Subject: Masking unit for our exposure machines

Hello,

We build exposure machines for wafer plants and need a four-blade masking unit. One pair of blades sets the width of the light window and the other pair scans across it. Each machine takes one, about 40 a year. Each unit comes with an assembly trolley, on which it stands still and level for build and test.

The largest window is 70 mm wide and 80 mm along the scan. Each scanning blade must be able to clear or cover all of it, accelerate at 45 m/s² and hold 1.5 m/s for 40 mm. The width blades need 300 mm/s, from clear of the window to 5 mm past its middle. Edges should repeat within 5 µm. The width pair's height must adjust by hand over 1.5 mm and stay put. Whatever the controller does, no blade may hit another.

The machine runs round the clock in a clean room: no lubricant or wear dust over the window, and motor heat must leave in our water.

The unit bolts to four M8 threads on 430 x 384 mm. The vertical light axis lies 20 mm in front of their centre. Around that centre there is 600 x 600 mm in plan, 650 mm above the mounting face and 150 mm below. It may weigh 90 kg and is craned in.

We supply 48 V from our own amplifiers, 24 V, water at 22 °C and 3 bar on G1/8, and 60 l/min of dry gas at up to 6 bar. The drives may run only with gas, water and winding temperatures in order and our emergency stop closed.

On the trolley, the blades should sit 850 to 1,050 mm above the floor. A 300 N shove at knee height (400 mm) mustn't tip it.

This is a premium product; performance comes before price. Our maker is a machining and sheet-metal shop. There is no budget for moulds or casting patterns, and two fitters assemble everything with hand tools.

Regards,
Machine engineering

## Design

**What the scan asks for**

The scanning blades set the design. Reaching 1.5 m/s at 45 m/s² takes v²/2a = 25 mm, and stopping takes another 25 mm. With 40 mm at speed between them I need at least 90 mm, so I give each scanning blade 100 mm. Its edge then runs from 55 mm outside the light axis to 45 mm past it, which clears and covers the 80 mm window. The width blades get 50 mm, from 40 mm outside to 10 mm past.

A screw with a 10 mm lead would turn at 9,000 rpm for 1.5 m/s, and its nut needs grease beside the window. Rolling guides have the same grease problem. I use linear motors with no gearing and sliders that float on the dry gas already on site. Nothing rubs in normal running.

**Four tracks, four planes**

Putting both scanning blades on one track would save a guide. But each slider is 90 mm long, as long as its blade, so the two would collide whenever both blades were past the middle. Each blade therefore has its own track. The two scanning tracks stand 202 mm apart, either side of the light. The two width tracks lie across them on a carrier above, 204 mm apart.

Software limits can't promise that blades never meet, so each 1.2 mm blade runs in its own plane. There is 1 mm between the blades of a pair and 2.1 mm between the pairs, or 1.6 mm with the carrier at its lowest. Ground 2.2 mm spacers make the difference, so the sliders stay alike within each pair.

**Motor and slider**

Moving coils would drag power leads and water hoses through the scan. I move the magnets and fix the coils above them. The coils have no iron, because iron up there would pull the slider off its track. The price is heat: nine coils span 180 mm but the magnet row covers only 55 mm, so most of the copper warms without pushing.

A scanning mover has about 42 g of magnets and scale, a 31 g blade and 64 g of slider, or 140 g with fasteners. It needs 0.14 × 45 = 6.3 N. At 3 N/A the motor gives 8 N lasting at 2.7 A and 12 N peak at 4 A. Three coils of 1.1 ohm in series come to 4.2 ohm at 90 °C. At 4 A that is 16.8 V, plus 1.5 V of back-EMF at full speed, and inductance adds a little. A 48 V supply gives 48/√6 = 19.6 V a phase. That leaves 1.3 V for inductance and leads, so the 12 N peak is to be tested; the scan's 2.1 A takes only 10.3 V.

The track is aluminium, hard-anodised and then ground. Two rows of 0.12 mm orifices lift the slider and one row in a ferritic steel side rail holds it off sideways. Magnets in the slider pull against a steel strip and the rail, an estimated 52 N down and 21 N sideways on a scanning slider. The width sliders carry a long yoke, so they are 130 mm long with twice as many of these magnets.

The motor pushes 28.5 mm to one side of the scanning mover's centre of mass. At 12 N that is 0.34 N m of yaw, against an estimated 0.43 N m that the side film can bear. At the 6.3 N the scan needs, it is 0.18 N m.

Of the 158 orifices, 62 are uncovered at any time. At roughly 0.65 l/min each they use 40 l/min, and the covered ones bring the estimate to 48.

There is no brake, since all axes are level. If control is lost at 1.5 m/s the mover carries 0.16 J. An 8 x 12 mm rubber buffer of about 25 N/mm absorbs that in 3.5 mm, at 90 N.

**Keeping the tracks straight**

The scanning tracks sit on walls and shelves screwed to a 12 mm bearing plate. The plate stands on three mounts necked to 10 mm, so that a twisted frame twists the tracks less. The end plates are screwed to both the walls and the deck's sills, though, so some twist still gets through; how much is to be tested. Below it is a box of stainless posts, side frames and rails, bolted and dowelled. A welded box would need machining after welding.

The carrier rests on three M8 x 0.5 spindles, which give 2 mm of height at 0.5 mm a turn. Three springs of 36 N hold it down and three leaf flexures hold it sideways. A leaf has 60 mm free, so at 1.5 mm of lift it sees 3Etδ/L² = 72 MPa. The spindles aren't linked: a fitter turns them in small steps, one after another. That is slower than one knob, but it also levels the carrier.

**How it is made**

At 40 a year nothing is cast or moulded. Flat pieces are laser-cut, some then folded. Posts, blocks and housings are sawn or milled from 304 stainless and 6061 aluminium, and only gas faces, their seats, blades and spacers are ground. The trolley is welded from 45 mm and 25 mm square tube. I buy coils, magnets, orifices, buffers, fittings and the 0.1 µm read heads.

**Services**

Water runs in one loop through the four coil housings and the two width-blade yokes. Four motors at 2.7 A make 240 W cold and about 305 W hot; 1 l/min carries 70 W/K, so the water warms by 4.4 K at most. The unit is rated at 220 W, so all four can't hold 8 N for long, but the width blades mostly stand still. Their hoses swing slowly through 50 mm. A hose on a scanning blade would disturb it, so those blades have no water.

Phases enter at four sockets on the left tower and cross to the middle tower in a flat cable. Two boxes in the bay serve the read heads. Two more will each hold one channel of the drive enable: one watches the width motors' windings and the gas pressure, the other the scan motors' windings and the water flow. The emergency stop passes through both. A capped, empty cylinder also stands on the carrier.

**Building and servicing**

The fitters build the deck, the beams for the scanning tracks and the carrier separately on the bench. The carrier is lowered over spindles already set to height. To service the tracks, they undo its hoses, leads, travel stops and the leaf clamps on the posts, then lift it straight off; the setting stays.

For the crane, four M8 threads in the deck beams take eyebolts. The slings must hang straight from a lifting frame, since slanting ones would foul the towers. The box and electronics, about 41 kg, then hang mainly on six M4 screws, at about 67 N each.

**Check against the brief**

- Both blade ranges: met. Window of 70 x 80 mm: met. The bearing plate's opening is 80 x 90 mm, like those below it: at exactly the window's size, its 6 mm corner radii would cut about 2.5 mm off each corner.
- 45 m/s²: met by calculation, 57 m/s² at 8 N. Round the clock: the scan's 6.3 N is within the lasting 8 N; the bending life of the yokes' hoses is to be tested. 1.5 m/s for 40 mm: met, 50 mm.
- Width blades at 300 mm/s: met by calculation; 8 N brings a mover of about 0.25 kg to that speed within 2 mm. The hoses' pull is to be measured.
- Edges within 5 µm: to be tested. The scanning blade's tip is about 105 mm from its scale, so yaw matters.
- Height of 1.5 mm, held: range met at 2 mm. Each spindle has a 12 N friction plunger; holding under vibration is to be tested.
- No blade contact: met by the four planes, with about 1.2 mm left between the pairs at the carrier's worst tilt.
- Cleanliness: no grease and no rubbing in running; particle count to be tested. Missed if gas fails during a scan: the slider lands on its track and can mark it. That sheds dust beside the window, so before release a gas reservoir behind a non-return valve, downstream of the pressure switch, must be added to feed the tracks until the sliders stand still. With the drives off and no brake, I first have to measure how long the sliders run on between their buffers, and down to what pressure they float. At 48 l/min the reservoir needs 0.8 l for each second if it may lose 1 bar; its place and hoses follow from that. The model doesn't yet have this reservoir and its valve.
- Motor heat into water: 1 l/min is enough by calculation, but whether 3 bar drives it through the whole loop must still be worked out; what strays into the tracks is to be tested. Warming of the scanning blades by the light: to be tested.
- M8 pattern and light axis: met, 430 x 384 mm and 20 mm in front of the centre. G1/8: met at the manifold, whose ports hold quick couplings.
- Space: met, with 510 mm width, 277 mm to the front, 562 mm above and about 130 mm below with a parked hose. The plugs for the water couplings have only 23 mm in front, which is to be checked.
- 90 kg: met on an estimate of 77 kg. Craning: strong enough, as even two eyebolts would carry 39 kg each of the 140 kg allowed, but the lifting frame has still to be drawn.
- Gas at 60 l/min: 48 estimated for the bearings, to be tested; a purge line through the unit comes on top and must be held to 12 l/min. The bearings run at 5 bar, and the regulators stay on the trolley, so the machine needs its own.
- 48 V and 24 V: met. Interlocks: the switches, thermistors and leads are in the model, but the boards are bare; their relay circuits must be designed before release, then tested on each unit.
- Trolley height: met, blades at about 940 mm. Shove: met with the unit on; 120 kg with 200 mm to the nearest feet tips at about 590 N. Missed when empty: about 44 kg with 230 mm tips at about 250 N, so the trolley needs wider-set feet or over 10 kg of low ballast before release.
- Forty a year without moulds or patterns, and hand assembly: met. Price: not costed.

The weakest point is the side films. They are damped by only 3 to 4% on my estimate, and only if every orifice sits 0.005 ± 0.002 mm below its face. I'll measure that on the first unit before anything else.

design.py (build123d, millimetres) builds the pieces and their assembly, and ends with product, the parts list, where each made piece names the folder of its shop programs. Its other words: bodies: what moves as one, the first standing still; joins: how the copies of a body hold; joints: a tree, each at 0 in the pose drawn; holds_by: the pair that keeps a setting, or hand, or load; stops: copies that meet at the end of a range; followers: pushed along until they touch; springs: their two ends; cables: drawn only; order: each copy with the way it comes from, and how far; show: about six seconds of the product at work; yearly: how many are made in a year; spec: the ratings, loads, sizes and flows of such a product; drives: what moves each axis; tools: tool points with their payload; tolerances: datums, sizes and fits that matter, by piece. Part 1 of 4:

FILE: design.py
"""Mechatronic positioning module: four direct-driven masking blades in a bolted frame, on its trolley."""
import math
from collections import namedtuple

from build123d import *


# Heights count from the underside of the box frame.
DATUM = 565  # above the floor

# Trolley and adapter
TROLLEY_AT, TROLLEY_W, TROLLEY_D = (42, -72, -157), 515, 625
TUBE, TUBE_WALL, TUBE_R = 45, 3, 4
LEG_L, LEG_PLATE_T, FOOT_D, FOOT_H = 290, 12, 60, 85
GUARD, GUARD_WALL, GUARD_R, GUARD_L, GUARD_H = 25, 2, 3, 560, 260
STUB_W, STUB_D, STUB_H, STUB_Y = 35, 40, 42, (-220, 82)
ADAPTER_W, ADAPTER_T, ADAPTER_Y, LUG_L = 90, 30, (-240, 232), 68
CLAMP_PLATE, REGULATOR_SHELF, TROLLEY_PANEL = (45, 20, 110), (160, 48, 4), (338, 2, 322)
REGULATOR_X = 59
SUPPORT_X, SUPPORT_Y, SUPPORT_D, SUPPORT_H = 215, 192, 55, 75
SUPPORT_GROOVES, SUPPORT_GROOVE_R, SUPPORT_GROOVE_DEPTH = (16, 28, 40, 52), 4, 2
SEAT_W, SEAT_T, SEAT_RECESS, SEAT_JAW, SEAT_H = 76, 13, 3, (28.5, 36.5), 54
JAW_W, JAW_LEAD_IN, SUPPORT_LEAD_IN, LOCK_Z = 26, 4, 1.5, 34

# Box frame
FRAME_W, FRAME_D, FRAME_H = 510, 450, 238
POST_W, POST_D, SIDE_T, RAIL_T, RAIL_H, GUSSET_H = 30, 25, 15, 6, 76, 210
SIDE_X, FACE_Y = FRAME_W / 2, FRAME_D / 2 - RAIL_T
SIDE_Y = FACE_Y - POST_D
BLOCK_Y, BLOCK_H, FLOOR_T = (-27, 23), 75, 4
BAY_Z = BLOCK_H + FLOOR_T
KEY_WAY = (17, 105)  # room for the key over each M8 mounting screw
RAIL_OUTLINE = [(-239, 0), (SIDE_X, 0), (SIDE_X, GUSSET_H), (231, GUSSET_H), (139, RAIL_H, 4), (-239, RAIL_H)]
SIDE_WINDOWS = [
    [(-SIDE_Y, 83), (-140, 72), (-78, 72), (-78, 61, 4), (-58, 61, 4), (-58, 226, 4), (-76, 226, 4), (-76, 211), (-99, 211, 6), (-SIDE_Y, 117)],
    [(-38, 72, 4), (8, 72), (8, 61, 4), (37, 61, 4), (37, 226, 4), (3, 226, 4), (3, 202), (-38, 202, 4)],
    [(56, 68, 4), (146, 68, 4), (146, 212, 4), (56, 212, 4)]]
SIDE_POCKETS = [((-181, -152), (9, 33)), ((-181, -152), (42, 66)), ((160, 184), (9, 33)), ((160, 184), (42, 66)),
                ((160, 184), (84, 128)), ((160, 184), (144, 226)), ((22, 142), (20, 32))]

# Service tray
TRAY_AT, TRAY_W, TRAY_D, TRAY_H, TRAY_T = (-2, -85, -88), 324, 290, 28, 1.5
TRAY_FRONT = TRAY_AT[1] - TRAY_D / 2
HANGERS, HANGER_AF = [(x, y) for x in (-140, 110) for y in (-175, 35)], 10
HANGER_L = BLOCK_H - TRAY_AT[2] - TRAY_T
COUPLINGS, COUPLING_PITCH, BRACKET_W, BRACKET_D, BRACKET_T = 9, 22, 200, 30, 2
WATER_BLOCK, WATER_PORTS = (48, 25, 28), (-11, 11)
GAS_BLOCK, GAS_PORTS, GAS_BORE_Y, GAS_FILTER, FILTER_FEET = (60, 25, 20), (-12, 0, 12), -4, (84, 24, 24), 56

# Electronics bay
ENCODER_BOX, INTERLOCK_BOX, HOOD = (198, 87, 57), (92, 60, 37), (40, 45, 19)
PANEL_T, LID_T, BOX_FLOOR, BOARD_Z, BOARD_T, BOARD_R, BOARD_HOLE_D = 3, 3, 4, 11, 1.6, 4, 3.2
ENCODER_BOARD, ENCODER_BOARD_HOLES = (110, 50), (100, 40)
INTERLOCK_BOARD, INTERLOCK_BOARD_HOLES = (74, 44), (66, 34)
PANEL_DSUBS, PANEL_SOCKETS = [(57, 45), (57, 29), (-58, 45)], [(x, z) for x in (-25, -5, 15) for z in (29, 45)]
HOOD_X, HOOD_DSUB_Z, INTERLOCK_DSUB_Z, INTERLOCK_DSUB_Y = (-25, 61), 9, 18, 22
INTERLOCK_SOCKETS, INTERLOCK_SOCKET_Z = (-24, -8, 8, 24), 27  # two coil sensors, 24 V, switch: in the back wall
DSUB_CUTOUT, DSUB_SCREWS = (19.4, 11), 25  # DE-9, IEC 60807-3

# Deck
DECK_T, DECK_TOP, DECK_BEAM_W, RIGHT_BEAM_H, LEFT_BEAM_H, COVER_T = 12, 300, 50, 60, 30, 2
DECK_BEAM_X = SIDE_X - COVER_T - DECK_BEAM_W / 2
DECK_COVERS = {"Front": (-FACE_Y, -15), "Middle": (-9, 155), "Rear": (161, FACE_Y)}
DECK_NOTCHES, DECK_UNIONS = (-124, -88, -52, 14, 50, 86, 122), (-70, 30)
DECK_DOWELS, DECK_SCREWS, DECK_FIX_X = (-130, 100), (-172, -18, 130), SIDE_X - SIDE_T / 2 - DECK_BEAM_X
BOSS_D, BOSS_H, BOSS_X, BOSS_Y = 36, 22, 233, 199
LIFTING_EYES = (-160, 120)  # M8 for DIN 580 eyebolts on both deck beams, round the centre of mass
SILL_W, SILL_T, SILL_H, STRIP_T = 384, 20, DECK_TOP - FRAME_H, 3
SILL_STRAPS, SILL_SEAMS = (-46, 12), (122, 147)
STRIP_OUTLINE = [(-171, 0), (175, 0), (175, 29, 4), (31, 29), (23, 22), (-55, 22), (-64, 29), (-171, 29, 4)]
BEAM_Y, APERTURE = -20, (70, 80)  # the exposure beam's axis and largest window
BEARING_PLATE = (380, 406, 12)
MOUNTS, MOUNT_D, MOUNT_NECK, MOUNT_PILOT = [(-115, -175), (115, -175), (0, 170)], 20, 10, 1
MOUNT_H = SILL_H - BEARING_PLATE[2] + 2 * MOUNT_PILOT
CABLE_HOLES, CABLE_HOLE_D = [(45, -75), (-45, 75)], 24

# Y beams
Y_HALF, WALL_H, INNER_X, INNER_T, OUTER_X, OUTER_T, END_T = 224, 76, 65, 12, 152, 15, 6
SHELF_Z, SHELF_T, SHELF_L, SHELF_LEDGE = 33, 10, 220, 2
LEFT_END = [(-191, 80, 3), (-INNER_X, 80, 3), (-INNER_X, -31, 2), (-163, -31, 6), (-173, -41, 6), (-173, -52, 2), (-191, -52, 2)]
RIGHT_END = [(INNER_X, 80, 3), (191, 80, 3), (191, -57, 2), (177, -57, 2), (177, -20, 6), (160, -13, 6), (116, -13, 3),
             (116, -48, 2), (98, -48, 2), (98, -31, 3), (INNER_X, -31, 2)]
END_OPENINGS, END_OPENING_D = [(132, 52), (153, 20)], 25

# Linear motors: x runs along the stroke, +y toward the beam
# slider: its length; preloads: its sets of preload magnets; nozzles: how many of a floor row lie under it; spine: length and outer edge;
# buffer: y and z, in line with the mover's centre of mass; inlet: where the gas comes in
Motor = namedtuple("Motor", "axis stroke coils slider preloads nozzles spine buffer inlet")
Y_MOTOR = Motor("Y", stroke=100, coils=9, slider=90, preloads=1, nozzles=5, spine=(110, 43), buffer=(28.5, 18), inlet=0)
X_MOTOR = Motor("X", stroke=50, coils=6, slider=130, preloads=2, nozzles=8, spine=(130, 47), buffer=(42, 11.5), inlet=20)
PARKED = 5
GUIDE_W, WALL_TOP, TRACK_Z, FILM = 68, 11.5, 9, 0.05  # the magnets pull the films down to about 0.01
RAIL_FACE, TRACK_MIDDLE, WALL_FACE, RAIL_SEAT, RAIL_TOP = -18, 2, 22, 8, 15
RAIL_DUCT, RAIL_DUCT_Y, RAIL_Y, WALL_Y = (3.3, 5), -22.5, -29.5, 28
RAIL_SCREWS, HOUSING_SCREWS, GUIDE_SCREWS, GUIDE_PINS = (-86, -46, -10, 10, 46, 86), (-65, -28, 28, 65), (-75, 75), (-56, 56)
SLIDER_SIDES, SLIDER_T, NECK_Z, SPINE_Y, SCALE, SCALE_Y = (RAIL_FACE + FILM, WALL_FACE - 0.25), 5.7, 3, 35, (108, 6, 0.2), 38.5
BUFFER_D, BUFFER_L, CAP_T = 8, 12, 4
MAGNET_W, MAGNET_T, MAIN_MAGNET, SIDE_MAGNET, POLES = 24, 3, 10, 5, 4
POLE_PITCH = MAIN_MAGNET + SIDE_MAGNET
COIL_PITCH, COIL_W, COIL_L, COIL_T, COIL_LEG = 20, 19.5, 38, 4, 7
HOUSING_T, HOUSING_EDGE, COIL_POCKET, LINK_CHANNEL, SENSED_COILS = 12, 24, 4.2, (8.4, 6.7), slice(3, 6)
LEAD_BUSH, LEAD_Z, LEAD_X = (5, 5), 4.1, (20, 40)
WATER_D, WATER_WALL, WATER_GROOVE, WATER_R, WATER_TAIL = 4, 0.5, 4.4, 14, 14
PRELOAD_W, PRELOAD_T, PRELOAD_MAGNET, PRELOAD_PITCH, MAGNET_SUNK = 18, 1, (60, 4, 1.5), 10, 0.1
SIDE_PULL_Y = SLIDER_SIDES[0] + 0.8
DUCT_Y, DUCT_W, DUCT_H, DUCT_LID_W, DUCT_LID_T = 14, 4.5, 6, 42, 0.8
NOZZLE_D, NOZZLE_L, NOZZLE_BORE, NOZZLE_SEAT, NOZZLE_FEED, SIDE_NOZZLE_PITCH = 2, 2, 0.12, 2.1, 1, 10
NOZZLE_SUNK = 0.005  # within 0.002: over deeper pockets the side films hammer
INLET_Z, HEAD, HEAD_Z = 4, (20, 12.7, 6.7), 4.5
Y_MOTOR_AT, X_MOTOR_AT = (101, 50, DECK_TOP + SHELF_Z + SHELF_T), (20, -102, 389)
# Each blade has a plane of its own, from below Y2, Y1, X1, X2: spacers raise Y1 and lower X1
BLADE_T, BLADE_LAND, BLADE_BEVEL, SPACER_T, POST, POST_HOLES = 1.2, 0.1, 30, 2.2, (17, 6), (-3.5, 3.5)
Y_BLADE_REACH, Y_POST_H, Y_ARM, X_ARM_W = 143, 22, (8, 12), 30
X_BLADE_EDGE, X_BLADE_W, X_BLADE_DROP, X_POST_Y = -5, 90, 22, 24
YOKE_T, YOKE_X, YOKE_W, YOKE_TAB, YOKE_TUBE_R, YOKE_TUBE_Y = 8, 49, 24, (-30, 32), 8, (-68, 33)
PUSH_IN_DEPTH, CONNECTOR_L, ELBOW_H = 12.5, 15.5, 14

# Carrier and Z adjuster
CARRIER_Z, CARRIER_W, CARRIER_D, CARRIER_T = 381, 340, 360, 15
CARRIER_TOP = CARRIER_Z + CARRIER_T
BRIDGE_T, BRIDGE_H, BAR, BAR_X, FRONT_PITCH = 20, 40, (99, 30, 40), 120, 24
BRIDGE_OUTLINE = [(-170, 0), (-43, 0), (-2, 12, 8), (70, 12), (70, BRIDGE_H), (-8, BRIDGE_H), (-45, 28, 8), (-170, 28)]
SIDE_BEAM_T, SIDE_BEAM_L, SIDE_BEAM_H, SIDE_BEAM_DROP = 15, 200, 27, 38
ADJUSTER_X, ADJUSTER_Y, LEFT_ADJUSTER_Y, ADJUSTER_BLOCK = OUTER_X + OUTER_T / 2, 88, -62, (25, 76, 45)  # the left one, near the towers
ADJUSTER_FACES, PLUNGER_Z = (10 - ADJUSTER_BLOCK[0], 10), 22
SPINDLE_D, SPINDLE_PITCH, SPINDLE_WAY, Z_RANGE = 8, 0.5, 7.4, [-0.5, 1.5]
COVER_TOP = DECK_TOP + WALL_H + COVER_T
STOP_L, STOP_D, STOP_HEAD = CARRIER_TOP - COVER_TOP + Z_RANGE[1], 8, (20, 3)
TRAVEL_STOPS = [(ADJUSTER_X, -30), (ADJUSTER_X, 30), (-ADJUSTER_X, -10)]
SPRING_D, SPRING_WIRE, SPRING_COILS, SPRING_FREE, SPRING_WELL = 14, 1.4, 3, 19, 11  # 36 N each as fitted
SPRING_L = SPRING_WELL + Z_RANGE[1]
JOURNAL_D, JOURNAL_L, UNDERCUT_D, COLLAR_D, RELIEF_D, RELIEF_L, SPINDLE_L, NUT_DEPTH = 5.96, 58, 5.6, 12, 7, 3, 22, 19
COLLAR_T = CARRIER_Z + Z_RANGE[0] - DECK_TOP - WALL_H  # the collar lands on the wall at the lower end of Z
FLEXURE_T, FLEXURE_W, FLEXURE_Y, FLEXURE_POST_L, LEAF_CLAMP_T = 0.3, 14, (2, 118), 28, 2
FLEXURE_Z = CARRIER_Z - SIDE_BEAM_DROP - FLEXURE_T

# Towers and cylinder
TOWER_H = 150
LEFT_TOWER_AT, LEFT_TOWER, FACE_PLATE_T = (-145, -192), (44, 68), 3
MIDDLE_TOWER_AT, MIDDLE_TOWER_W = (-17.5, -195), 35
MIDDLE_TOWER_OUTLINE = [(0, 0), (35, 0), (35, 25, 6), (129, 25), (129, TOWER_H), (0, TOWER_H)]
SOCKET_HOUSING, SOCKET_X, SOCKET_Z = (45, 32, 36), -18, [5 + 42 * k for k in range(4)]
TOWER_PORTS = [(2, 72 + 18 * k) for k in range(4)]
FLAT_CABLE_T, FLAT_CABLE_Z, FLAT_CABLE_Y, CABLE_CLAMP = 0.3, (442, 536), (-158, -70), (4, 34, 114)
CLAMP_Y, CLAMP_Z = FLAT_CABLE_Y[0] + CABLE_CLAMP[1] / 2, sum(FLAT_CABLE_Z) / 2
HEADER_T, HEADER_PINS, FLAT_PLUG, FLAT_PLUG_Z = 3, (7, 1.1, 61), (16, 8, 64), 99  # 16 poles at 3.96
PLUG_LEADS = [(75, 40), (107, 120), (123, 136)]  # in the middle tower: their heights at the plug and at their sockets
FLAT_CABLE_X = (LEFT_TOWER_AT[0] + LEFT_TOWER[0] / 2 - CABLE_CLAMP[0] - FLAT_CABLE_T, MIDDLE_TOWER_AT[0] - MIDDLE_TOWER_W / 2)
JUNCTION = (12, 44, 50)
RED_AT, RED_D, RED_H, RED_BORE, RED_FLOOR, RED_STEM, RED_CAP_T = (98, -172), 56, 115, 40, 33, (24, 26), 10

# Threads: diameter -> pitch, clearance hole, counterbore, head diameter, key
METRIC = {2: (0.4, 2.4, 4.4, 3.8, 1.5), 3: (0.5, 3.4, 6.2, 5.5, 2.5), 4: (0.7, 4.5, 7.8, 7, 3), 5: (0.8, 5.5, 9.5, 8.5, 4), 8: (1.25, 9, 14, 13, 6)}
G_EIGHTH = (9.73, 0.907)  # G1/8, ISO 228
# Dowel pins, ISO 2338 m6: diameter, length, the reamed hole that slips over it, and the holes' lead-in
PIN_SIZES = {"Dowel": (6, 12, 6, 0.5), "Pin": (3, 10, 3.02, 0)}
DOWEL_D, DOWEL_LEAD_IN, PRESS, UNREAMED = PIN_SIZES["Dowel"][0], PIN_SIZES["Dowel"][3], 0.02, 0.6
SEAM = 0.4

X, Y, Z = Vector(1, 0, 0), Vector(0, 1, 0), Vector(0, 0, 1)
UP = (Align.CENTER, Align.CENTER, Align.MIN)
DOWN = (Align.CENTER, Align.CENTER, Align.MAX)


# ---------------------------------------------------------------- Places

def at(x=0, y=0, z=0, turn=0):
    return Location((x, y, z), (0, 0, turn))


def facing(point, way, turn=0):
    """A place whose z points along way."""
    return Plane(point, x_dir=Y if abs(way.X) > 0.9 else X - way * way.X, z_dir=way).location * at(turn=turn)


def pair(place, about=Location()):
    """A place and its twin half a turn round."""
    return [about * place, about * at(turn=180) * place]


def on(places, *local):
    return [place * spot for place in places for spot in local]


def span(size, middle=0):
    return middle - size / 2, middle + size / 2


def row(count, pitch, middle=0):
    return [middle + (k - (count - 1) / 2) * pitch for k in range(count)]


def grid(xs, ys, zs):
    """All points from the given coordinates, each a number or several."""
    xs, ys, zs = ([v] if isinstance(v, (int, float)) else v for v in (xs, ys, zs))
    return [(x, y, z) for x in xs for y in ys for z in zs]


def guide_length(motor):
    return motor.stroke + motor.slider + 2 * BUFFER_L


def housing_length(motor):
    return (motor.coils + 1) * COIL_PITCH


def floor_nozzles(motor):
    pitch = motor.slider / motor.nozzles
    return [at(*p) for p in grid(row(int((motor.stroke + motor.slider) // pitch), pitch), span(2 * DUCT_Y, TRACK_MIDDLE), TRACK_Z)]


def side_nozzles(motor):
    along = row((motor.stroke + motor.slider) // SIDE_NOZZLE_PITCH, SIDE_NOZZLE_PITCH)
    return [facing(p, Y) for p in grid(along, RAIL_FACE, TRACK_Z + FILM + SLIDER_T / 2)]


def preload_magnets(motor):
    """Those that pull the slider down, then those that pull it against the rail."""
    length, width, thickness = PRELOAD_MAGNET
    along = row(motor.preloads, length + 1)
    return [*[facing(p, -Z) for p in grid(along, span(PRELOAD_PITCH, TRACK_MIDDLE), MAGNET_SUNK + thickness)],
            *[facing((x, SIDE_PULL_Y + k * thickness, SLIDER_T / 2), Y) for k in range(2) for x in along]]


def lead_ways(motor):
    """Where the phases and the sensor lead leave a coil housing: on Y straight through its ends, under the beam's cover; on X upward."""
    if motor is Y_MOTOR:
        return [facing((end * housing_length(motor) / 2, 0, LEAD_Z), X * end) for end in (-1, 1)]
    return [at(x, 0, HOUSING_T) for x in LEAD_X]


def each_axis(seats, local):
    """Places that depend on the kind of motor, on the seats of the four axes."""
    return [seat * spot for seat, motor in zip(seats, KINDS) for spot in local(motor)]


MODULE, TROLLEY, BEAM, TRAY = at(z=DATUM), at(*TROLLEY_AT), at(y=BEAM_Y), at(*TRAY_AT)
LEG_X, LEG_Y = (TROLLEY_W - TUBE) / 2, (TROLLEY_D - TUBE) / 2
LEGS = [TROLLEY * at(*p) for p in grid((-LEG_X, LEG_X), (-LEG_Y, LEG_Y), -TUBE - LEG_L)]
GUARD_FRAME = TROLLEY * at((TROLLEY_W + GUARD) / 2, (GUARD_L - TROLLEY_D) / 2, -16)
SHELF = TROLLEY * at(-86, TUBE / 2 - LEG_Y, -38)
ADAPTER_Z = TROLLEY_AT[2] + STUB_H
CORNERS = [at(SUPPORT_X, -SUPPORT_Y), at(SUPPORT_X, SUPPORT_Y, 0, 90), at(-SUPPORT_X, SUPPORT_Y, 0, 180), at(-SUPPORT_X, -SUPPORT_Y, 0, 270)]
RAILS = pair(at(0, -FACE_Y))
BRACKET, WATER = at(62, TRAY_FRONT, -66), at(-64, TRAY_FRONT, TRAY_AT[2])
GAS = [TRAY * at(40, -100, TRAY_T), at(25, -170, DECK_TOP, 90)]
LONG_BOXES, SMALL_BOXES = [at(-107, -157, BAY_Z), at(-92, 75, BAY_Z)], [at(54, -160, BAY_Z), at(93, 72, BAY_Z)]
HOODS = on(LONG_BOXES, *[at(x, 0, ENCODER_BOX[2] + LID_T) for x in HOOD_X])
DECK_BEAMS = [at(DECK_BEAM_X, 0, FRAME_H), at(-DECK_BEAM_X, 0, FRAME_H)]
SILLS, ENDS = pair(at(0, SILL_T - Y_HALF, FRAME_H), BEAM), pair(at(0, -Y_HALF, DECK_TOP), BEAM)
Y_MOTORS, X_MOTORS = pair(at(*Y_MOTOR_AT, 90), BEAM)[::-1], pair(at(*X_MOTOR_AT), BEAM)
MOTORS = Y_MOTORS + X_MOTORS
AXES, KINDS = ["Y1", "Y2", "X1", "X2"], [Y_MOTOR] * 2 + [X_MOTOR] * 2
SLIDERS = each_axis(MOTORS, lambda motor: [at(motor.stroke / 2 - PARKED, 0, TRACK_Z + FILM)])
CAPS = each_axis(MOTORS, lambda motor: [at(end * (guide_length(motor) + CAP_T) / 2) for end in (1, -1)])
COIL_Z, COOLING_Z = RAIL_TOP + COIL_POCKET - COIL_T, RAIL_TOP + HOUSING_T - WATER_GROOVE + WATER_D / 2
Y_POSTS = pair(at((Y_MOTOR.slider - POST[0]) / 2), at(y=Y_MOTOR.spine[1] - POST[1] / 2))
X_POSTS = pair(at(X_POST_Y), at(YOKE_X, turn=90))
YOKES = on(SLIDERS[2:], at(0, -X_MOTOR_AT[1], SLIDER_T))
YOKE_TUBES = on(YOKES, at(YOKE_X, 0, YOKE_T - WATER_GROOVE + WATER_D / 2, 90))
FILTER = TRAY * at(79, -129, TRAY_T)
FILTER_PORT = (13, GAS_FILTER[1] / 2, GAS_FILTER[2] / 2)  # on its clean side
GUTTER_BOLTS = on(RAILS[:1], *[facing((x, COVER_T, 63), Y) for x in (-63, 68)])
BRACKET_BOLTS = [BRACKET * facing((x, -BRACKET_T, -13), -Y) for x in (-77, 11, 77)]
CARRIER = BEAM * at(z=CARRIER_Z)
FRONT_BAR, REAR_BEAM = CARRIER * at(BAR_X, BAR[1] - BRIDGE_T - CARRIER_D / 2), CARRIER * at(0, CARRIER_D / 2)
ADJUSTERS = on([BEAM], at(ADJUSTER_X, -ADJUSTER_Y), at(ADJUSTER_X, ADJUSTER_Y), at(-ADJUSTER_X, LEFT_ADJUSTER_Y, 0, 180))
FLEXURE_X = (CARRIER_W + SIDE_BEAM_T) / 2
FLEXURES = on([BEAM], at(FLEXURE_X, 0, 0, 180), at(FLEXURE_X), at(-FLEXURE_X))
LEFT, MIDDLE, RED = at(*LEFT_TOWER_AT, CARRIER_TOP), at(*MIDDLE_TOWER_AT, CARRIER_TOP), at(*RED_AT, CARRIER_TOP, 28)
SOCKET_HOUSINGS = [LEFT * at(-LEFT_TOWER[0] / 2, 15, z) for z in SOCKET_Z]
JUNCTION_AT = MIDDLE * at(MIDDLE_TOWER_W / 2, 52, 88)
TEST_PLUG = facing((-78, -210, 91), Vector(-1, 0, 1).normalized())
CABLE_ENDS = pair(at((FLAT_CABLE_X[0] - FLAT_CABLE_X[1]) / 2), at(sum(FLAT_CABLE_X) / 2, CLAMP_Y))
DSUBS = [*on(LONG_BOXES, *[facing((x, -PANEL_T, z), -Y) for x, z in PANEL_DSUBS]), *on(HOODS, facing((0, 0, HOOD_DSUB_Z), -Y)),
         *on(SMALL_BOXES, facing((0, 0, INTERLOCK_DSUB_Z), -Y), at(0, INTERLOCK_DSUB_Y, INTERLOCK_BOX[2] + LID_T))]
SIGNAL_SOCKETS = on(LONG_BOXES, *[facing((x, -PANEL_T, z), -Y) for x, z in PANEL_SOCKETS])
ROUND_SOCKETS = [*[MIDDLE * facing((MIDDLE_TOWER_W / 2, 15, z), X) for z in row(7, 16, 88)], JUNCTION_AT * facing((JUNCTION[0], 4, 8), X),
                 *on(SMALL_BOXES, *[facing((x, INTERLOCK_BOX[1], INTERLOCK_SOCKET_Z), Y) for x in INTERLOCK_SOCKETS])]

PLACES = {
    "Trolley end tube": pair(at(0, -LEG_Y, -TUBE / 2), TROLLEY),
    "Trolley side tube": pair(at(LEG_X, 0, -TUBE / 2, 90), TROLLEY),
    "Trolley leg": LEGS,
    "Leg plate": on(LEGS, at(z=-LEG_PLATE_T)),
    "Levelling foot": [at(leg.position.X, leg.position.Y, -DATUM) for leg in LEGS],
    "Foot nut": on(LEGS, facing((0, 0, -LEG_PLATE_T), -Z)),
    "Guard tube": on([GUARD_FRAME], at(), at(z=-GUARD - GUARD_H)),
    "Guard cap": [GUARD_FRAME * facing((0, way * GUARD_L / 2, z), Y * way) for z in (0, -GUARD - GUARD_H) for way in (-1, 1)],
    "Guard upright": [GUARD_FRAME * at(0, y, -GUARD / 2 - GUARD_H) for y in span(GUARD_L - GUARD)],
    "Adapter post": [at(*p) for p in grid(span(2 * LEG_X, TROLLEY_AT[0]), STUB_Y, TROLLEY_AT[2])],
    "Adapter lug": [at(SUPPORT_X + ADAPTER_W / 2, y, ADAPTER_Z) for y in STUB_Y],
    "Adapter beam": [at(x, 0, ADAPTER_Z) for x in (-SUPPORT_X, SUPPORT_X)],
    "Clamp plate": [TROLLEY * at(-227, -TROLLEY_D / 2, 4)],
    "Toggle clamp": [TROLLEY * at(-227, -TROLLEY_D / 2 - CLAMP_PLATE[1], -28)],
    "Toggle clamp handle": [TROLLEY * at(-227, -TROLLEY_D / 2 - CLAMP_PLATE[1], -28)],
    "Lever screw": [facing((SUPPORT_X + ADAPTER_W / 2, -36, ADAPTER_Z + 12), X, 15)],
    "Trolley bumper": [TROLLEY * facing((-TROLLEY_W / 2, -170, -16), -X)],
    "Regulator shelf": [SHELF],
    "Purge regulator": [SHELF * at(-REGULATOR_X, 28, REGULATOR_SHELF[2])],
    "Bearing regulator": [SHELF * at(REGULATOR_X, 28, REGULATOR_SHELF[2])],
    "Trolley panel": [TROLLEY * at(39, LEG_Y - TUBE / 2, -8)],
    "Clamp seat": on(CORNERS, at(z=ADAPTER_Z + ADAPTER_T)),
    "Support": on(CORNERS, at(z=-SUPPORT_H)),

    "Gusset block": pair(at(SUPPORT_X, -SUPPORT_Y)),
    "Corner block": pair(at(-SUPPORT_X, -SUPPORT_Y)),
    "Gusset post": pair(at(SIDE_X - POST_W / 2, POST_D / 2 - FACE_Y)),
    "Corner post": pair(at(POST_W / 2 - SIDE_X, POST_D / 2 - FACE_Y)),
    "Side frame": [at(SIDE_X - SIDE_T), at(-SIDE_X)],
    "Gusset rail": RAILS,
    "Type plate": [RAILS[0] * at(0, -RAIL_T, 38)],
    "Tie base": [RAILS[0] * at(x, -RAIL_T, z) for x, z in ((-198, 48), (-168, 20), (-92, 20))],
    "Cable gutter": [RAILS[0] * at(-28, 0, 50)],
    "Gutter nut": GUTTER_BOLTS,
    "Bay floor": [at(z=BLOCK_H)],
    "Rear panel": [at(0, SIDE_Y, BAY_Z)],

    "Tray hanger": [at(x, y, BLOCK_H - HANGER_L) for x, y in HANGERS],
    "Tray": [TRAY],
    "Coupling bracket": [BRACKET],
    "Bracket nut": BRACKET_BOLTS,
    "Gas coupling": [BRACKET * at(x, -BRACKET_D / 2, -BRACKET_T) for x in row(COUPLINGS, COUPLING_PITCH)],
    "Coupling nut": [BRACKET * at(x, -BRACKET_D / 2) for x in row(COUPLINGS, COUPLING_PITCH)],
    "Water manifold": [WATER],
    "Water coupling": [WATER * facing((x, -WATER_BLOCK[1], 12), -Y) for x in WATER_PORTS],
    "Flow switch": [TRAY * at(-48, -127, TRAY_T)],
    "Gas manifold": GAS,
    "Blanking plug": [GAS[0] * facing((GAS_BLOCK[0] / 2, GAS_BORE_Y, 10), X)],
    "Gas filter": [FILTER],
    "Pressure switch": [FILTER * facing(FILTER_PORT, Y)],
    "Water fitting": [WATER * at(x, -13, WATER_BLOCK[2]) for x in WATER_PORTS],
    "Push-in fitting": [*on(GAS, *[at(x, GAS_BORE_Y, GAS_BLOCK[2]) for x in GAS_PORTS], facing((-GAS_BLOCK[0] / 2, GAS_BORE_Y, 10), -X)),
                        GAS[1] * facing((GAS_BLOCK[0] / 2, GAS_BORE_Y, 10), X),
                        FRONT_BAR * facing((34, 0, 30), Y), REAR_BEAM * facing((154, 0, 30), -Y)],

    "Encoder box": LONG_BOXES,
    "Encoder board": on(LONG_BOXES, at(0, 40, BOARD_Z)),
    "Encoder box panel": LONG_BOXES,
    "Encoder box lid": on(LONG_BOXES, at(z=ENCODER_BOX[2])),
    "Socket hood": HOODS,
    "Interlock box": SMALL_BOXES,
    "Interlock board": on(SMALL_BOXES, at(0, 32, BOARD_Z)),
    "Interlock box lid": on(SMALL_BOXES, at(z=INTERLOCK_BOX[2])),
    "D-sub socket": DSUBS,
    "Jack post": on(DSUBS, *map(at, span(DSUB_SCREWS))),
    "Signal socket": SIGNAL_SOCKETS,
    "Signal plug": [SIGNAL_SOCKETS[k] for k in (1, 2, 4, 5, 7, 10, 11)],
    "Round socket": ROUND_SOCKETS,
    "Round plug": ROUND_SOCKETS[:1] + ROUND_SOCKETS[4:],

    "Deck plate": [at(z=FRAME_H - DECK_T)],
    "Right deck beam": DECK_BEAMS[:1],
    "Left deck beam": DECK_BEAMS[1:],
    **{f"{name} deck cover": [at(SIDE_X, y0, DECK_TOP)] for name, (y0, y1) in DECK_COVERS.items()},
    "Corner strap": [RAILS[0] * at(SIDE_X, 0, GUSSET_H)],
    "Corner boss": [at(BOSS_X, y, DECK_TOP) for y in (-BOSS_Y, BOSS_Y)],
    "Sill": SILLS,
    "Sill strap": [SILLS[0] * at(x, STRIP_T - SILL_T, SILL_H) for x in SILL_STRAPS],
    "Edge strip": on(SILLS, at(0, STRIP_T - SILL_T)),
    "Plate mount": [BEAM * at(x, y, FRAME_H - MOUNT_PILOT) for x, y in MOUNTS],
    "Bearing plate": [BEAM * at(z=DECK_TOP - BEARING_PLATE[2])],
    "Inner wall": pair(at(INNER_X, 0, DECK_TOP), BEAM),
    "Outer wall": pair(at(OUTER_X, 0, DECK_TOP), BEAM),
    "Motor shelf": pair(at(INNER_X, Y_MOTOR_AT[1], DECK_TOP + SHELF_Z), BEAM),
    "Beam cover": pair(at(INNER_X, 0, DECK_TOP + WALL_H), BEAM),
    "Left end plate": ENDS,
    "Right end plate": ENDS,

    "Y guide": Y_MOTORS,
    "X guide": X_MOTORS,
    "Y duct lid": on(Y_MOTORS, at(0, TRACK_MIDDLE, 1 - DUCT_LID_T)),
    "X duct lid": on(X_MOTORS, at(0, TRACK_MIDDLE, 1 - DUCT_LID_T)),
    "Y preload strip": on(Y_MOTORS, at(0, TRACK_MIDDLE, TRACK_Z - PRELOAD_T - 0.2)),
    "X preload strip": on(X_MOTORS, at(0, TRACK_MIDDLE, TRACK_Z - PRELOAD_T - 0.2)),
    "Y side rail": Y_MOTORS,
    "X side rail": X_MOTORS,
    "Nozzle": on(each_axis(MOTORS, floor_nozzles) + each_axis(MOTORS, side_nozzles), at(z=-NOZZLE_SUNK)),
    "Y slider": SLIDERS[:2],
    "X slider": SLIDERS[2:],
    "Preload magnet": each_axis(SLIDERS, preload_magnets),
    "Main magnet": on(SLIDERS, *[at(x, 0, SLIDER_T - MAGNET_T - MAGNET_SUNK) for x in row(POLES, POLE_PITCH)]),
    "Side magnet": on(SLIDERS, *[at(x, 0, SLIDER_T - MAGNET_T - MAGNET_SUNK) for x in row(POLES - 1, POLE_PITCH)]),
    "Encoder scale": on(SLIDERS, at(0, SCALE_Y)),
    "Encoder head": on(MOTORS, at(0, GUIDE_W / 2, HEAD_Z)),
    "Y track cap": CAPS[:4],
    "X track cap": CAPS[4:],
    "Buffer": each_axis(MOTORS, lambda motor: [facing((end * guide_length(motor) / 2, *motor.buffer), X * -end) for end in (1, -1)]),
    "Y coil housing": on(Y_MOTORS, at(z=RAIL_TOP)),
    "X coil housing": on(X_MOTORS, at(z=RAIL_TOP)),
    "Motor coil": each_axis(MOTORS, lambda motor: [at(x, 0, COIL_Z) for x in row(motor.coils, COIL_PITCH)]),
    "Coil sensor": each_axis(MOTORS, lambda motor: [at(x + COIL_W / 2 - COIL_LEG, 0, COIL_Z + COIL_T) for x in row(motor.coils, COIL_PITCH)[SENSED_COILS]]),
    "Lead bush": each_axis(on(MOTORS, at(z=RAIL_TOP)), lead_ways),
    "Y cooling tube": on(Y_MOTORS, at(z=COOLING_Z)),
    "X cooling tube": on(X_MOTORS, at(z=COOLING_Z)),
    "Water connector": each_axis(MOTORS, lambda motor: [facing((-housing_length(motor) / 2 - WATER_TAIL, y, COOLING_Z), -X) for y in (-WATER_R, WATER_R)]),
    "Elbow fitting": [*each_axis(MOTORS, lambda motor: [facing((motor.inlet, -GUIDE_W / 2, INLET_Z), -Y, 180 * (motor is Y_MOTOR))]),
                      FRONT_BAR * facing((BAR[0] / 2, -12, 30), X, -90), REAR_BEAM * facing((CARRIER_W / 2, 10, 30), X, -90)],
    "Y1 blade": [SLIDERS[0] * at(z=Y_POST_H + SPACER_T)],
    "Y2 blade": [SLIDERS[1] * at(z=Y_POST_H)],
    "Blade yoke": YOKES,
    "Yoke cooling tube": YOKE_TUBES,
    "Water elbow": on(YOKE_TUBES, *[at(YOKE_TUBE_Y[0], y, 0, 180) for y in (-YOKE_TUBE_R, YOKE_TUBE_R)]),
    "X blade": [YOKES[0] * at(z=-SPACER_T), YOKES[1]],
    "Blade spacer": on([SLIDERS[0] * at(z=Y_POST_H)], *Y_POSTS) + on([YOKES[0] * at(z=-SPACER_T)], *X_POSTS),

    "Carrier": [CARRIER],
    "Bridge": [CARRIER * at(0, -CARRIER_D / 2)],
    "Drilled bar": [FRONT_BAR],
    "Rear beam": [REAR_BEAM],
    "Hose bracket": [CARRIER * at(24, 4 - CARRIER_D / 2)],
    "Tube union": [*[at(DECK_BEAM_X, y, DECK_TOP, 90) for y in DECK_UNIONS], CARRIER * at(-148, -190, 28), FRONT_BAR * at(-42, -15, BAR[2]), REAR_BEAM * at(140, 10, BRIDGE_H),
                   CARRIER * at(FLEXURE_X, 0, SIDE_BEAM_H, 90)],
    "Side beam": pair(at(CARRIER_W / 2), CARRIER),
    "Adjuster spindle": on(ADJUSTERS, at(z=CARRIER_Z)),
    "Hold-down spring": [BEAM * at(x, y, CARRIER_TOP - SPRING_WELL) for x, y in TRAVEL_STOPS],
    "Travel stop": [BEAM * facing((x, y, COVER_TOP), -Z) for x, y in TRAVEL_STOPS],
    "Adjuster block": on(ADJUSTERS, at(z=CARRIER_TOP)),
    "Friction plunger": on(ADJUSTERS, facing((ADJUSTER_FACES[0], 0, CARRIER_TOP + PLUNGER_Z), -X)),
    "Flexure post": on(FLEXURES, at(0, FLEXURE_Y[1] - FLEXURE_POST_L / 2, DECK_TOP)),
    "Leaf flexure": on(FLEXURES, at(z=FLEXURE_Z)),
    "Leaf clamp": on(FLEXURES, facing((0, FLEXURE_Y[0], FLEXURE_Z), -Z, 180)) + on(FLEXURES, at(0, FLEXURE_Y[1], FLEXURE_Z + FLEXURE_T, 180)),

    "Left tower": [LEFT],
    "Tower face plate": [LEFT],
    "Socket housing": SOCKET_HOUSINGS,
    "Motor socket": on(SOCKET_HOUSINGS, facing((SOCKET_X, 5 - SOCKET_HOUSING[1] / 2, 0), -Y)),
    "Cable guard": [LEFT * at(LEFT_TOWER[0] / 2, 32, 2)],
    "Middle tower": [MIDDLE],
    "Junction cover": [JUNCTION_AT],
    "Earth lug": [MIDDLE * at(-2.5, 0, 91)],
    "Flat cable": [at(sum(FLAT_CABLE_X) / 2, FLAT_CABLE_Y[1], FLAT_CABLE_Z[0])],
    "Flat cable header": on(CABLE_ENDS, at(z=CARRIER_TOP + FLAT_PLUG_Z)),
    "Flat cable plug": on(CABLE_ENDS, at(-HEADER_T, 0, CARRIER_TOP + FLAT_PLUG_Z)),
    "Flat cable clamp": on(CABLE_ENDS, at(FLAT_CABLE_T, 0, CLAMP_Z)),
    "Red cylinder": [RED],
    "Cylinder cap": [RED * at(z=RED_H)],
    "Test plug": [TEST_PLUG],
}


# ---------------------------------------------------------------- Screwed joints
# Each joint stands once, in the coordinates of the piece that the heads bear on: its points lie on the tapped face, way is
# the way the screws go in, grip the length they clamp, sink the counterbore. Holes, threads and screws all follow from it.

Screws = namedtuple("Screws", "piece into size points way grip sink through", defaults=(0, ""))
M2X16, M3X10, M3X12, M3X16, M4X12, M4X20, M4X30 = (2, 16), (3, 10), (3, 12), (3, 16), (4, 12), (4, 20), (4, 30)
M5X10, M5X16, M5X20, M5X25, M8X16, M8X35 = (5, 10), (5, 16), (5, 20), (5, 25), (8, 16), (8, 35)
BUTTON_HEADS = M3X6, M3X8 = (3, 6), (3, 8)


def seen_from(place, points):
    """Points given as places, in the coordinates of another place."""
    return [tuple((place.inverse() * point).position) for point in points]


def post_screws(post, block, side):
    return [Screws(post, block, M5X25, grid(-side * POST_W / 2, 0, (10, 38)), X * -side, 15, 15),
            Screws(post, "Side frame", M5X25, grid(side * (POST_W - SIDE_T) / 2, POST_D / 2, (75, 136)), Y, 15, 10)]


def end_screws(plate, side, inner, outer):
    return [Screws(plate, "Sill", M5X16, [(side * inner, 0, -6)], Y, END_T),
            Screws(plate, "Sill", M4X12, [(side * outer, 0, -6), *grid(side * 184, 0, (-6, -25))], Y, END_T),
            Screws(plate, "Inner wall", M5X16, [(side * (INNER_X + INNER_T / 2), 0, 70)], Y, END_T),
            Screws(plate, "Outer wall", M8X16, [(side * ADJUSTER_X, 0, 68)], Y, 3, 3)]


def motor_screws(axis, seat):
    return [Screws(f"{axis} guide", seat, M3X12, grid(GUIDE_SCREWS, (RAIL_Y, WALL_Y), 0), -Z, 6, RAIL_TOP - 6),
            Screws(f"{axis} side rail", f"{axis} guide", M3X10, grid(RAIL_SCREWS, RAIL_Y, RAIL_SEAT), -Z, 3.5, RAIL_TOP - RAIL_SEAT - 3.5),
            Screws(f"{axis} coil housing", f"{axis} side rail", M3X12, grid(HOUSING_SCREWS, RAIL_Y, 0), -Z, 6, HOUSING_T - 6),
            *[Screws(f"{axis} track cap-{k}", f"{axis} guide", M3X12, [(-end * CAP_T / 2, -WALL_Y, 4), (-end * CAP_T / 2, WALL_Y, 7)], X * -end, CAP_T)
              for k, end in enumerate((1, -1) * 2, 1)]]


def on_posts(posts, hole, z):
    """Where the screw (0) or the pin (1) stands on each of a blade's two posts."""
    return seen_from(at(), on(posts, at(POST_HOLES[hole], 0, z)))


GAS_FEET = [at(x, 7) for x in (-22, 22)]
SCREWS = [
    Screws("Toggle clamp", "Clamp plate", M4X12, grid((-15, 15), 0, (-20, 20)), Y, 3),
    Screws("Regulator shelf", "Purge regulator", M4X12, grid(span(24, -REGULATOR_X), 28, REGULATOR_SHELF[2]), Z, REGULATOR_SHELF[2]),
    Screws("Regulator shelf", "Bearing regulator", M4X12, grid(span(24, REGULATOR_X), 28, REGULATOR_SHELF[2]), Z, REGULATOR_SHELF[2]),
    Screws("Trolley panel", "Trolley end tube", M3X6, grid(row(3, 130), 0, -10), Y, TROLLEY_PANEL[1]),
    Screws("Clamp seat", "Adapter beam", M5X16, grid((-28, 28), (-28, 28), 0), -Z, 7, SEAT_T - 7),
    Screws("Support", "Clamp seat", M5X20, [(0, -SEAT_JAW[1], LOCK_Z)], Y, 0),  # tight on the jaw, and 11 deep in the support
    Screws("Gusset block", "Support", M8X35, [(0, 0, 0)], -Z, 19, BLOCK_H - 19),
    Screws("Corner block", "Support", M8X35, [(0, 0, 0)], -Z, 19, BLOCK_H - 19),
    *post_screws("Gusset post", "Gusset block", 1),
    *post_screws("Corner post", "Corner block", -1),
    Screws("Gusset rail", "Gusset post", M5X16, grid(234, 0, row(5, 27.5, 144)), Y, RAIL_T),
    Screws("Gusset rail", "Gusset block", M5X16, [*grid((140, 171, 195), 0, 62), *grid((140, 171), 0, 14)], Y, RAIL_T),
    Screws("Gusset rail", "Corner post", M5X16, grid(-231, 0, (22, 56)), Y, RAIL_T),
    Screws("Gusset rail-1", "Gutter nut", M4X12, seen_from(RAILS[0], GUTTER_BOLTS), Y, RAIL_T + COVER_T, 0, "Cable gutter"),
    Screws("Type plate", "Gusset rail", M3X6, grid((-24, 24), 0, (-9, 9)), Y, 1),
    Screws("Tie base", "Gusset rail", M3X6, [(0, 0, 0)], Y, 2),
    Screws("Bay floor", "Gusset block", M4X12, [(197, -180, 0), (-197, 180, 0)], -Z, FLOOR_T),
    Screws("Bay floor", "Corner block", M4X12, [(-197, -180, 0), (197, 180, 0)], -Z, FLOOR_T),
    Screws("Bay floor", "Tray hanger", M4X12, [(x, y, 0) for x, y in HANGERS], -Z, FLOOR_T),
    Screws("Rear panel", "Gusset post", M4X12, grid(-232, 0, (25, 107)), Y, COVER_T),
    Screws("Rear panel", "Corner post", M4X12, grid(232, 0, (25, 107)), Y, COVER_T),

    Screws("Tray", "Tray hanger", M4X12, seen_from(TRAY, PLACES["Tray hanger"]), Z, TRAY_T),
    Screws("Tray", "Bracket nut", M3X8, seen_from(TRAY, BRACKET_BOLTS), -Y, TRAY_T + BRACKET_T, 0, "Coupling bracket"),
    Screws("Tray", "Water manifold", M3X6, seen_from(TRAY, [WATER * at(x, 0, 21) for x in (-20, 0)]), -Y, TRAY_T),
    Screws("Tray", "Gas manifold", M4X12, seen_from(TRAY, on(GAS[:1], *GAS_FEET)), Z, TRAY_T),
    Screws("Tray", "Flow switch", M3X6, seen_from(TRAY, on(PLACES["Flow switch"], at(-8), at(8))), Z, TRAY_T),
    Screws("Tray", "Gas filter", M3X6, seen_from(TRAY, on([FILTER], *map(at, span(FILTER_FEET)))), Z, TRAY_T),

    Screws("Bay floor", "Encoder box", M4X12, seen_from(at(z=BLOCK_H), on(LONG_BOXES, at(-92, 45), at(92, 45))), Z, FLOOR_T),
    Screws("Encoder board", "Encoder box", M3X6, grid(*map(span, ENCODER_BOARD_HOLES), 0), -Z, BOARD_T),
    Screws("Encoder box panel", "Encoder box", M4X12, grid((-92, 92), 0, (29, 46)), Y, PANEL_T),
    Screws("Encoder box lid", "Encoder box", M3X8, grid((-92, 92), (22, 78), 0), -Z, LID_T),
    Screws("Socket hood", "Encoder box lid", M3X12, grid((-12, 12), 38, 0), -Z, 9, HOOD[2] - 9),
    Screws("Bay floor", "Interlock box", M4X12, seen_from(at(z=BLOCK_H), on(SMALL_BOXES, at(-42, 30), at(42, 30))), Z, FLOOR_T),
    Screws("Interlock board", "Interlock box", M3X6, grid(*map(span, INTERLOCK_BOARD_HOLES), 0), -Z, BOARD_T),
    Screws("Interlock box lid", "Interlock box", M3X8, grid((-42, 42), (6, 54), 0), -Z, LID_T),

    Screws("Deck plate", "Right deck beam, Left deck beam", M5X25, grid((-213, 213), (-170, 0, 170), DECK_T), Z, DECK_T),
    Screws("Deck plate", "Sill", M5X25, grid((-135, 0, 135), span(2 * Y_HALF - SILL_T - 4, BEAM_Y), DECK_T), Z, DECK_T),
    Screws("Deck plate", "Plate mount", M5X16, [(x, y + BEAM_Y, DECK_T - MOUNT_PILOT) for x, y in MOUNTS], Z, 6, 5),
    Screws("Right deck beam", "Side frame", M4X20, grid(DECK_FIX_X, DECK_SCREWS, 0), -Z, 12, RIGHT_BEAM_H - 12),
    Screws("Left deck beam", "Side frame", M4X20, grid(-DECK_FIX_X, DECK_SCREWS, 0), -Z, 12, LEFT_BEAM_H - 12),
    Screws("Corner strap", "Gusset post", M5X16, [(-21, 0, 19), (-9, 0, 8)], Y, RAIL_T),
    Screws("Corner strap", "Right deck beam", M5X16, grid(-13, 0, (42, 57)), Y, RAIL_T),
    Screws("Front deck cover", "Right deck beam", M3X6, grid(-14, (80, 190), -COVER_T), -Z, COVER_T),
    Screws("Middle deck cover", "Right deck beam", M3X6, grid(-14, (14, 150), -COVER_T), -Z, COVER_T),
    Screws("Rear deck cover", "Right deck beam", M3X6, [(-14, 10, -COVER_T)], -Z, COVER_T),
    Screws("Corner boss", "Right deck beam", M8X35, [(0, 0, -COVER_T)], -Z, BOSS_H + COVER_T, 0, "Front deck cover, Rear deck cover"),
    Screws("Sill strap", "Sill", M3X6, grid(0, 0, (-26, -10)), Y, COVER_T),
    Screws("Edge strip", "Sill", M5X10, [(-113, 0, 22)], Y, STRIP_T),
    Screws("Bearing plate", "Plate mount", M5X16, [(x, y, MOUNT_PILOT) for x, y in MOUNTS], -Z, 6, 5),
    Screws("Bearing plate", "Inner wall", M5X16, grid(span(2 * INNER_X + INNER_T), (-180, 0, 180), BEARING_PLATE[2]), Z, 7, 5),
    Screws("Bearing plate", "Outer wall", M5X16, grid((-ADJUSTER_X, ADJUSTER_X), (-95, 95), BEARING_PLATE[2]), Z, 7, 5),
    Screws("Bearing plate", "Flexure post", M4X20, seen_from(PLACES["Bearing plate"][0], on(PLACES["Flexure post"], at(y=-8), at(y=8))), Z, BEARING_PLATE[2]),
    Screws("Bearing plate", "Gas manifold", M4X20, seen_from(PLACES["Bearing plate"][0], on(GAS[1:], *GAS_FEET)), Z, BEARING_PLATE[2]),
    Screws("Motor shelf", "Inner wall", M4X12, grid(INNER_T / 2, (-85, 85), 0), -Z, 5, SHELF_T - 5),
    Screws("Outer wall", "Motor shelf", M4X20, grid(SHELF_LEDGE, span(160, Y_MOTOR_AT[1]), SHELF_Z + SHELF_T / 2), -X, 8, 5),
    Screws("Beam cover", "Inner wall", M3X6, grid(INNER_T / 2, (-195, -80, 195), 0), -Z, COVER_T),
    Screws("Beam cover", "Outer wall", M3X6, grid(ADJUSTER_X - INNER_X, (-195, -45, 45, 195), 0), -Z, COVER_T),
    *end_screws("Left end plate", -1, 113, 165),
    *end_screws("Right end plate", 1, 107, 158),
    Screws("Right end plate", "Sill", M5X16, [(107, STRIP_T, -40)], Y, END_T + STRIP_T, 0, "Edge strip"),

    *motor_screws("Y", "Motor shelf"),
    *motor_screws("X", "Carrier"),
    Screws("Encoder head", "Y guide, X guide", M2X16, grid((-7, 7), 0, 0), -Y, HEAD[1]),
    Screws("Y1 blade", "Y slider", M3X8, on_posts(Y_POSTS, 0, -SPACER_T), -Z, BLADE_T + SPACER_T, 0, "Blade spacer"),
    Screws("Y2 blade", "Y slider", M3X6, on_posts(Y_POSTS, 0, 0), -Z, BLADE_T),
    Screws("Blade yoke-1", "X blade", M3X16, on_posts(X_POSTS, 0, -SPACER_T), -Z, YOKE_T + SPACER_T, 0, "Blade spacer"),
    Screws("Blade yoke-2", "X blade", M3X16, on_posts(X_POSTS, 0, 0), -Z, YOKE_T),
    Screws("Blade yoke", "X slider", M3X12, grid((-17, 26), X_MOTOR_AT[1] + X_MOTOR.buffer[0], 0), -Z, YOKE_T),

    Screws("Bridge", "Carrier", M4X20, grid(row(4, FRONT_PITCH, -125), 0, 8), Y, 12, BRIDGE_T - 12),
    Screws("Drilled bar", "Carrier", M4X20, grid(row(4, FRONT_PITCH, 7), 0, 8), Y, 12, BAR[1] - 12),
    Screws("Rear beam", "Carrier", M4X20, grid(row(4, 100), 0, 8), -Y, 12, BRIDGE_T - 12),
    Screws("Hose bracket", "Carrier", M3X12, grid((-12, 30), 0, 6), Y, 3),
    Screws("Side beam", "Carrier", M4X20, grid(0, (-45, 45), 8), -X, 10, SIDE_BEAM_T - 10),
    Screws("Adjuster block", "Carrier", M4X20, grid(0, (-26, 26), 0), -Z, 12, ADJUSTER_BLOCK[2] - 12),

    Screws("Travel stop", "Outer wall", M4X30, [(0, 0, COVER_T)], Z, STOP_L + STOP_HEAD[1] + COVER_T, 0, "Beam cover"),
    Screws("Leaf clamp", "Side beam, Flexure post", M3X8, grid(0, (5, 13), -FLEXURE_T), -Z, LEAF_CLAMP_T + FLEXURE_T, 0, "Leaf flexure"),
    Screws("Carrier", "Left tower", M5X16, seen_from(CARRIER, on([LEFT], at(8, 36), at(-8, 58))), Z, 7, 8),
    Screws("Carrier", "Middle tower", M5X16, seen_from(CARRIER, on([MIDDLE], at(-8, 12), at(8, 25))), Z, 7, 8),
    Screws("Carrier", "Red cylinder", M8X16, seen_from(CARRIER, [RED]), Z, 5, 10),
    Screws("Tower face plate", "Left tower", M4X12, [*grid(-14, 0, row(6, 19, 88)), *grid(15, 0, row(5, 24, 92))], Y, FACE_PLATE_T),
    Screws("Socket housing", "Left tower", M3X12, grid(0, 11, (2, 12)), X, 6, SOCKET_HOUSING[0] - 6),
    Screws("Cable guard", "Left tower", M3X6, grid(0, (12, 28), 18), -X, COVER_T),
    Screws("Junction cover", "Middle tower", M3X12, [(0, -16, -20), (0, 16, 20)], -X, 6, JUNCTION[0] - 6),
    Screws("Earth lug", "Middle tower", M3X6, [(0, 0, 0)], Y, 0.8),
    Screws("Flat cable clamp", "Left tower, Middle tower", M3X8, grid(-FLAT_CABLE_T, (-9, 9), span(CABLE_CLAMP[2] - 9)), -X, 2 + FLAT_CABLE_T, 2),  # 4 clear of the cable's edges
    Screws("Cylinder cap", "Red cylinder", M3X12, [tuple(p.position) for p in PolarLocations((RED_D + RED_BORE) / 4, 3)], -Z, 6, RED_CAP_T - 6),
]

# Bought parts that screw in by a stud of their own: diameter, pitch, length, and the pieces that are tapped for it
STUDS = {
    "Water coupling": (*G_EIGHTH, 6, "Water manifold"),
    "Pressure switch": (5, 0.8, 4, "Gas filter"),
    "Blanking plug": (5, 0.8, 4, "Gas manifold"),
    "Water fitting": (5, 0.8, 4, "Water manifold"),
    "Push-in fitting": (5, 0.8, 4, "Gas manifold, Drilled bar, Rear beam"),
    "Elbow fitting": (5, 0.8, 4, "Y guide, X guide, Drilled bar, Rear beam"),
    "Signal socket": (8, 1, 7, "Encoder box panel"),
    "Round socket": (8, 1, 7, "Middle tower, Junction cover, Interlock box"),
    "Jack post": (3, 0.5, 5, "Encoder box panel, Socket hood, Interlock box, Interlock box lid"),
    "Motor socket": (12, 1, 7, "Socket housing"),
    "Tube union": (3, 0.5, 6, "Bridge, Drilled bar, Rear beam, Side beam"),
    "Buffer": (3, 0.5, CAP_T, "Y track cap, X track cap"),
    "Friction plunger": (4, 0.7, 11, "Adjuster block"),
    "Lever screw": (5, 0.8, 10, "Adapter beam"),
}

Screw = namedtuple("Screw", "name joint copy place")


def lay_screws():
    """Every screw with its name, its joint, the copy it holds and the place of its thread's mouth."""
    laid = []
    for joint in SCREWS:
        piece = joint.piece if joint.piece in PLACES else joint.piece.rpartition("-")[0]
        for k, place in enumerate(PLACES[piece], 1):
            if joint.piece in (piece, f"{piece}-{k}"):
                for point in joint.points:
                    number = sum(s.joint.size == joint.size for s in laid) + 1
                    laid.append(Screw("Screw M{}x{}-{}".format(*joint.size, number), joint._replace(piece=piece), f"{piece}-{k}", place * facing(point, -joint.way)))
    return laid


ALL_SCREWS = lay_screws()

# Pinned joints, in the coordinates of the piece that the pins are pressed into: they go depth deep, to the floor of their seats,
# and stand out along way into the other pieces
Pins = namedtuple("Pins", "kind seat others points way depth")
PINS = [
    *[Pins("Dowel", "Side frame", "Gusset post, Corner post", [(SIDE_T / 2, end * SIDE_Y, 174)], Y * end, 6) for end in (-1, 1)],
    Pins("Dowel", "Side frame", "Right deck beam, Left deck beam", grid(SIDE_T / 2, DECK_DOWELS, FRAME_H), Z, 6),
    Pins("Dowel", "Inner wall", "Bearing plate", grid(INNER_T / 2, (-150, 150), 0), -Z, 6),
    Pins("Dowel", "Outer wall", "Bearing plate", grid(OUTER_T / 2, (-107, 107), 0), -Z, 6),
    Pins("Dowel", "Motor shelf", "Y guide", grid(Y_MOTOR_AT[0] - WALL_Y - INNER_X, GUIDE_PINS, SHELF_T), Z, 6),
    Pins("Dowel", "Carrier", "X guide", seen_from(CARRIER, on(X_MOTORS, *[at(x, WALL_Y) for x in GUIDE_PINS])), Z, 5),
    *[Pins("Pin", f"{axis} guide", f"{axis} side rail", grid(GUIDE_PINS, RAIL_Y, RAIL_SEAT), Z, 5) for axis in "YX"],
    Pins("Pin", "Y slider", "Y1 blade, Y2 blade, Blade spacer", on_posts(Y_POSTS, 1, Y_POST_H), Z, 6),
    Pins("Pin", "X slider", "Blade yoke", grid((-25, 18), X_MOTOR.buffer[0], SLIDER_T), Z, 4),
    Pins("Pin", "X blade", "Blade yoke, Blade spacer", on_posts(X_POSTS, 1, 0), Z, 5),
]
Pin = namedtuple("Pin", "name joint copy place")


def lay_pins():
    """Every pin with its name, its joint, the copy it is pressed into and the place where it leaves it."""
    laid = []
    for joint in PINS:
        for k, place in enumerate(PLACES[joint.seat], 1):
            for point in joint.points:
                number = sum(pin.joint.kind == joint.kind for pin in laid) + 1
                laid.append(Pin(f"{joint.kind}-{number}", joint, f"{joint.seat}-{k}", place * facing(point, joint.way)))
    return laid


ALL_PINS = lay_pins()
PLACES |= {kind: [pin.place * at(z=-pin.joint.depth) for pin in ALL_PINS if pin.joint.kind == kind] for kind in PIN_SIZES}

# Right-angled V cuts: the way that the face looks, their depth, and their lines on the face
JAW_LINE = SEAT_JAW[0] - 0.5
V_CUTS = {
    "Clamp seat": (Z, JAW_LEAD_IN + 0.5, [grid(span(JAW_W + 2), -JAW_LINE, SEAT_H), grid(JAW_LINE, span(JAW_W + 2), SEAT_H)]),
    "Left tower": (X, SEAM, [grid(LEFT_TOWER[0] / 2, 23, (0, TOWER_H)), grid(LEFT_TOWER[0] / 2, (0, 31), 57)]),
    "Drilled bar": (-Y, SEAM, [grid((-36, BAR[0] / 2), -BAR[1], 17)]),
    "Side beam": (X, SEAM, [grid(SIDE_BEAM_T, span(SIDE_BEAM_L), 2)]),
}


# ---------------------------------------------------------------- Features

def profile(plane, outline, depth, mode=Mode.ADD):
    """Extrudes an outline of (u, v) or (u, v, corner radius)."""
    with BuildSketch(plane, mode=Mode.PRIVATE) as sketch:
        with BuildLine():
            Polyline([p[:2] for p in outline], close=True)
        make_face()
        for u, v, radius in (p for p in outline if len(p) == 3):
            fillet(sketch.vertices().sort_by_distance((u, v, 0))[0], radius)
    extrude(sketch.sketch, depth, dir=plane.z_dir, mode=mode)


def block(x, y, z, radius=0, axis=Axis.Z, mode=Mode.ADD):
    """A block between limits, with its edges along the axis rounded."""
    solid = Solid.make_box(x[1] - x[0], y[1] - y[0], z[1] - z[0], Plane((x[0], y[0], z[0])))
    add(solid.fillet(radius, solid.edges().filter_by(axis)) if radius else solid, mode=mode)


def pocket(x, y, z, radius=0, axis=Axis.Z):
    block(x, y, z, radius, axis, Mode.SUBTRACT)


def boss(points, way, d, height, mode=Mode.ADD):
    with Locations([facing(point, way) for point in points]):
        Cylinder(d / 2, height, align=UP, mode=mode)


def holes(points, way, d, depth):
    boss(points, way, d, depth, Mode.SUBTRACT)


def drill_tip(d):
    return d / 2 / math.tan(math.radians(59))


def revolved(outline):
    """The solid of revolution of an outline of (radius, z)."""
    return Solid.revolve(Face(Wire.make_polygon([(r, 0, z) for r, z in outline])), 360, Axis.Z)


def blind_holes(points, way, d, depth):
    with Locations([facing(point, way) for point in points]):
        add(revolved([(0, 0), (d / 2, 0), (d / 2, depth), (0, depth + drill_tip(d))]), mode=Mode.SUBTRACT)


def tapped_holes(places, d, pitch, depth):
    """Blind threads, with the tap drill three pitches deeper."""
    core, drilled = round(d - pitch, 1), depth + 3 * pitch
    with Locations(places):
        add(revolved([(0, 0), (d / 2, 0), (d / 2, -depth), (core / 2, -depth), (core / 2, -drilled), (0, -drilled - drill_tip(core))]), mode=Mode.SUBTRACT)


def hexagon(af, z0, z1, mode=Mode.ADD):
    with BuildSketch(Plane.XY.offset(z0), mode=Mode.PRIVATE) as sketch:
        RegularPolygon(af / 2, 6, major_radius=False)
    extrude(sketch.sketch, z1 - z0, mode=mode)


def square_tube(plane, size, wall, radius, length):
    with BuildSketch(plane, mode=Mode.PRIVATE) as section:
        RectangleRounded(size, size, radius)
        RectangleRounded(size - 2 * wall, size - 2 * wall, radius - wall, mode=Mode.SUBTRACT)
    extrude(section.sketch, length)


def folded(plane, middle_line, thickness, width):
    """Sheet bent along a line through its middle; the inside radius is its thickness."""
    with BuildSketch(plane, mode=Mode.PRIVATE) as section:
        with BuildLine():
            FilletPolyline(middle_line, radius=1.5 * thickness)
        trace(line_width=thickness)
    extrude(section.sketch, width, dir=plane.z_dir)
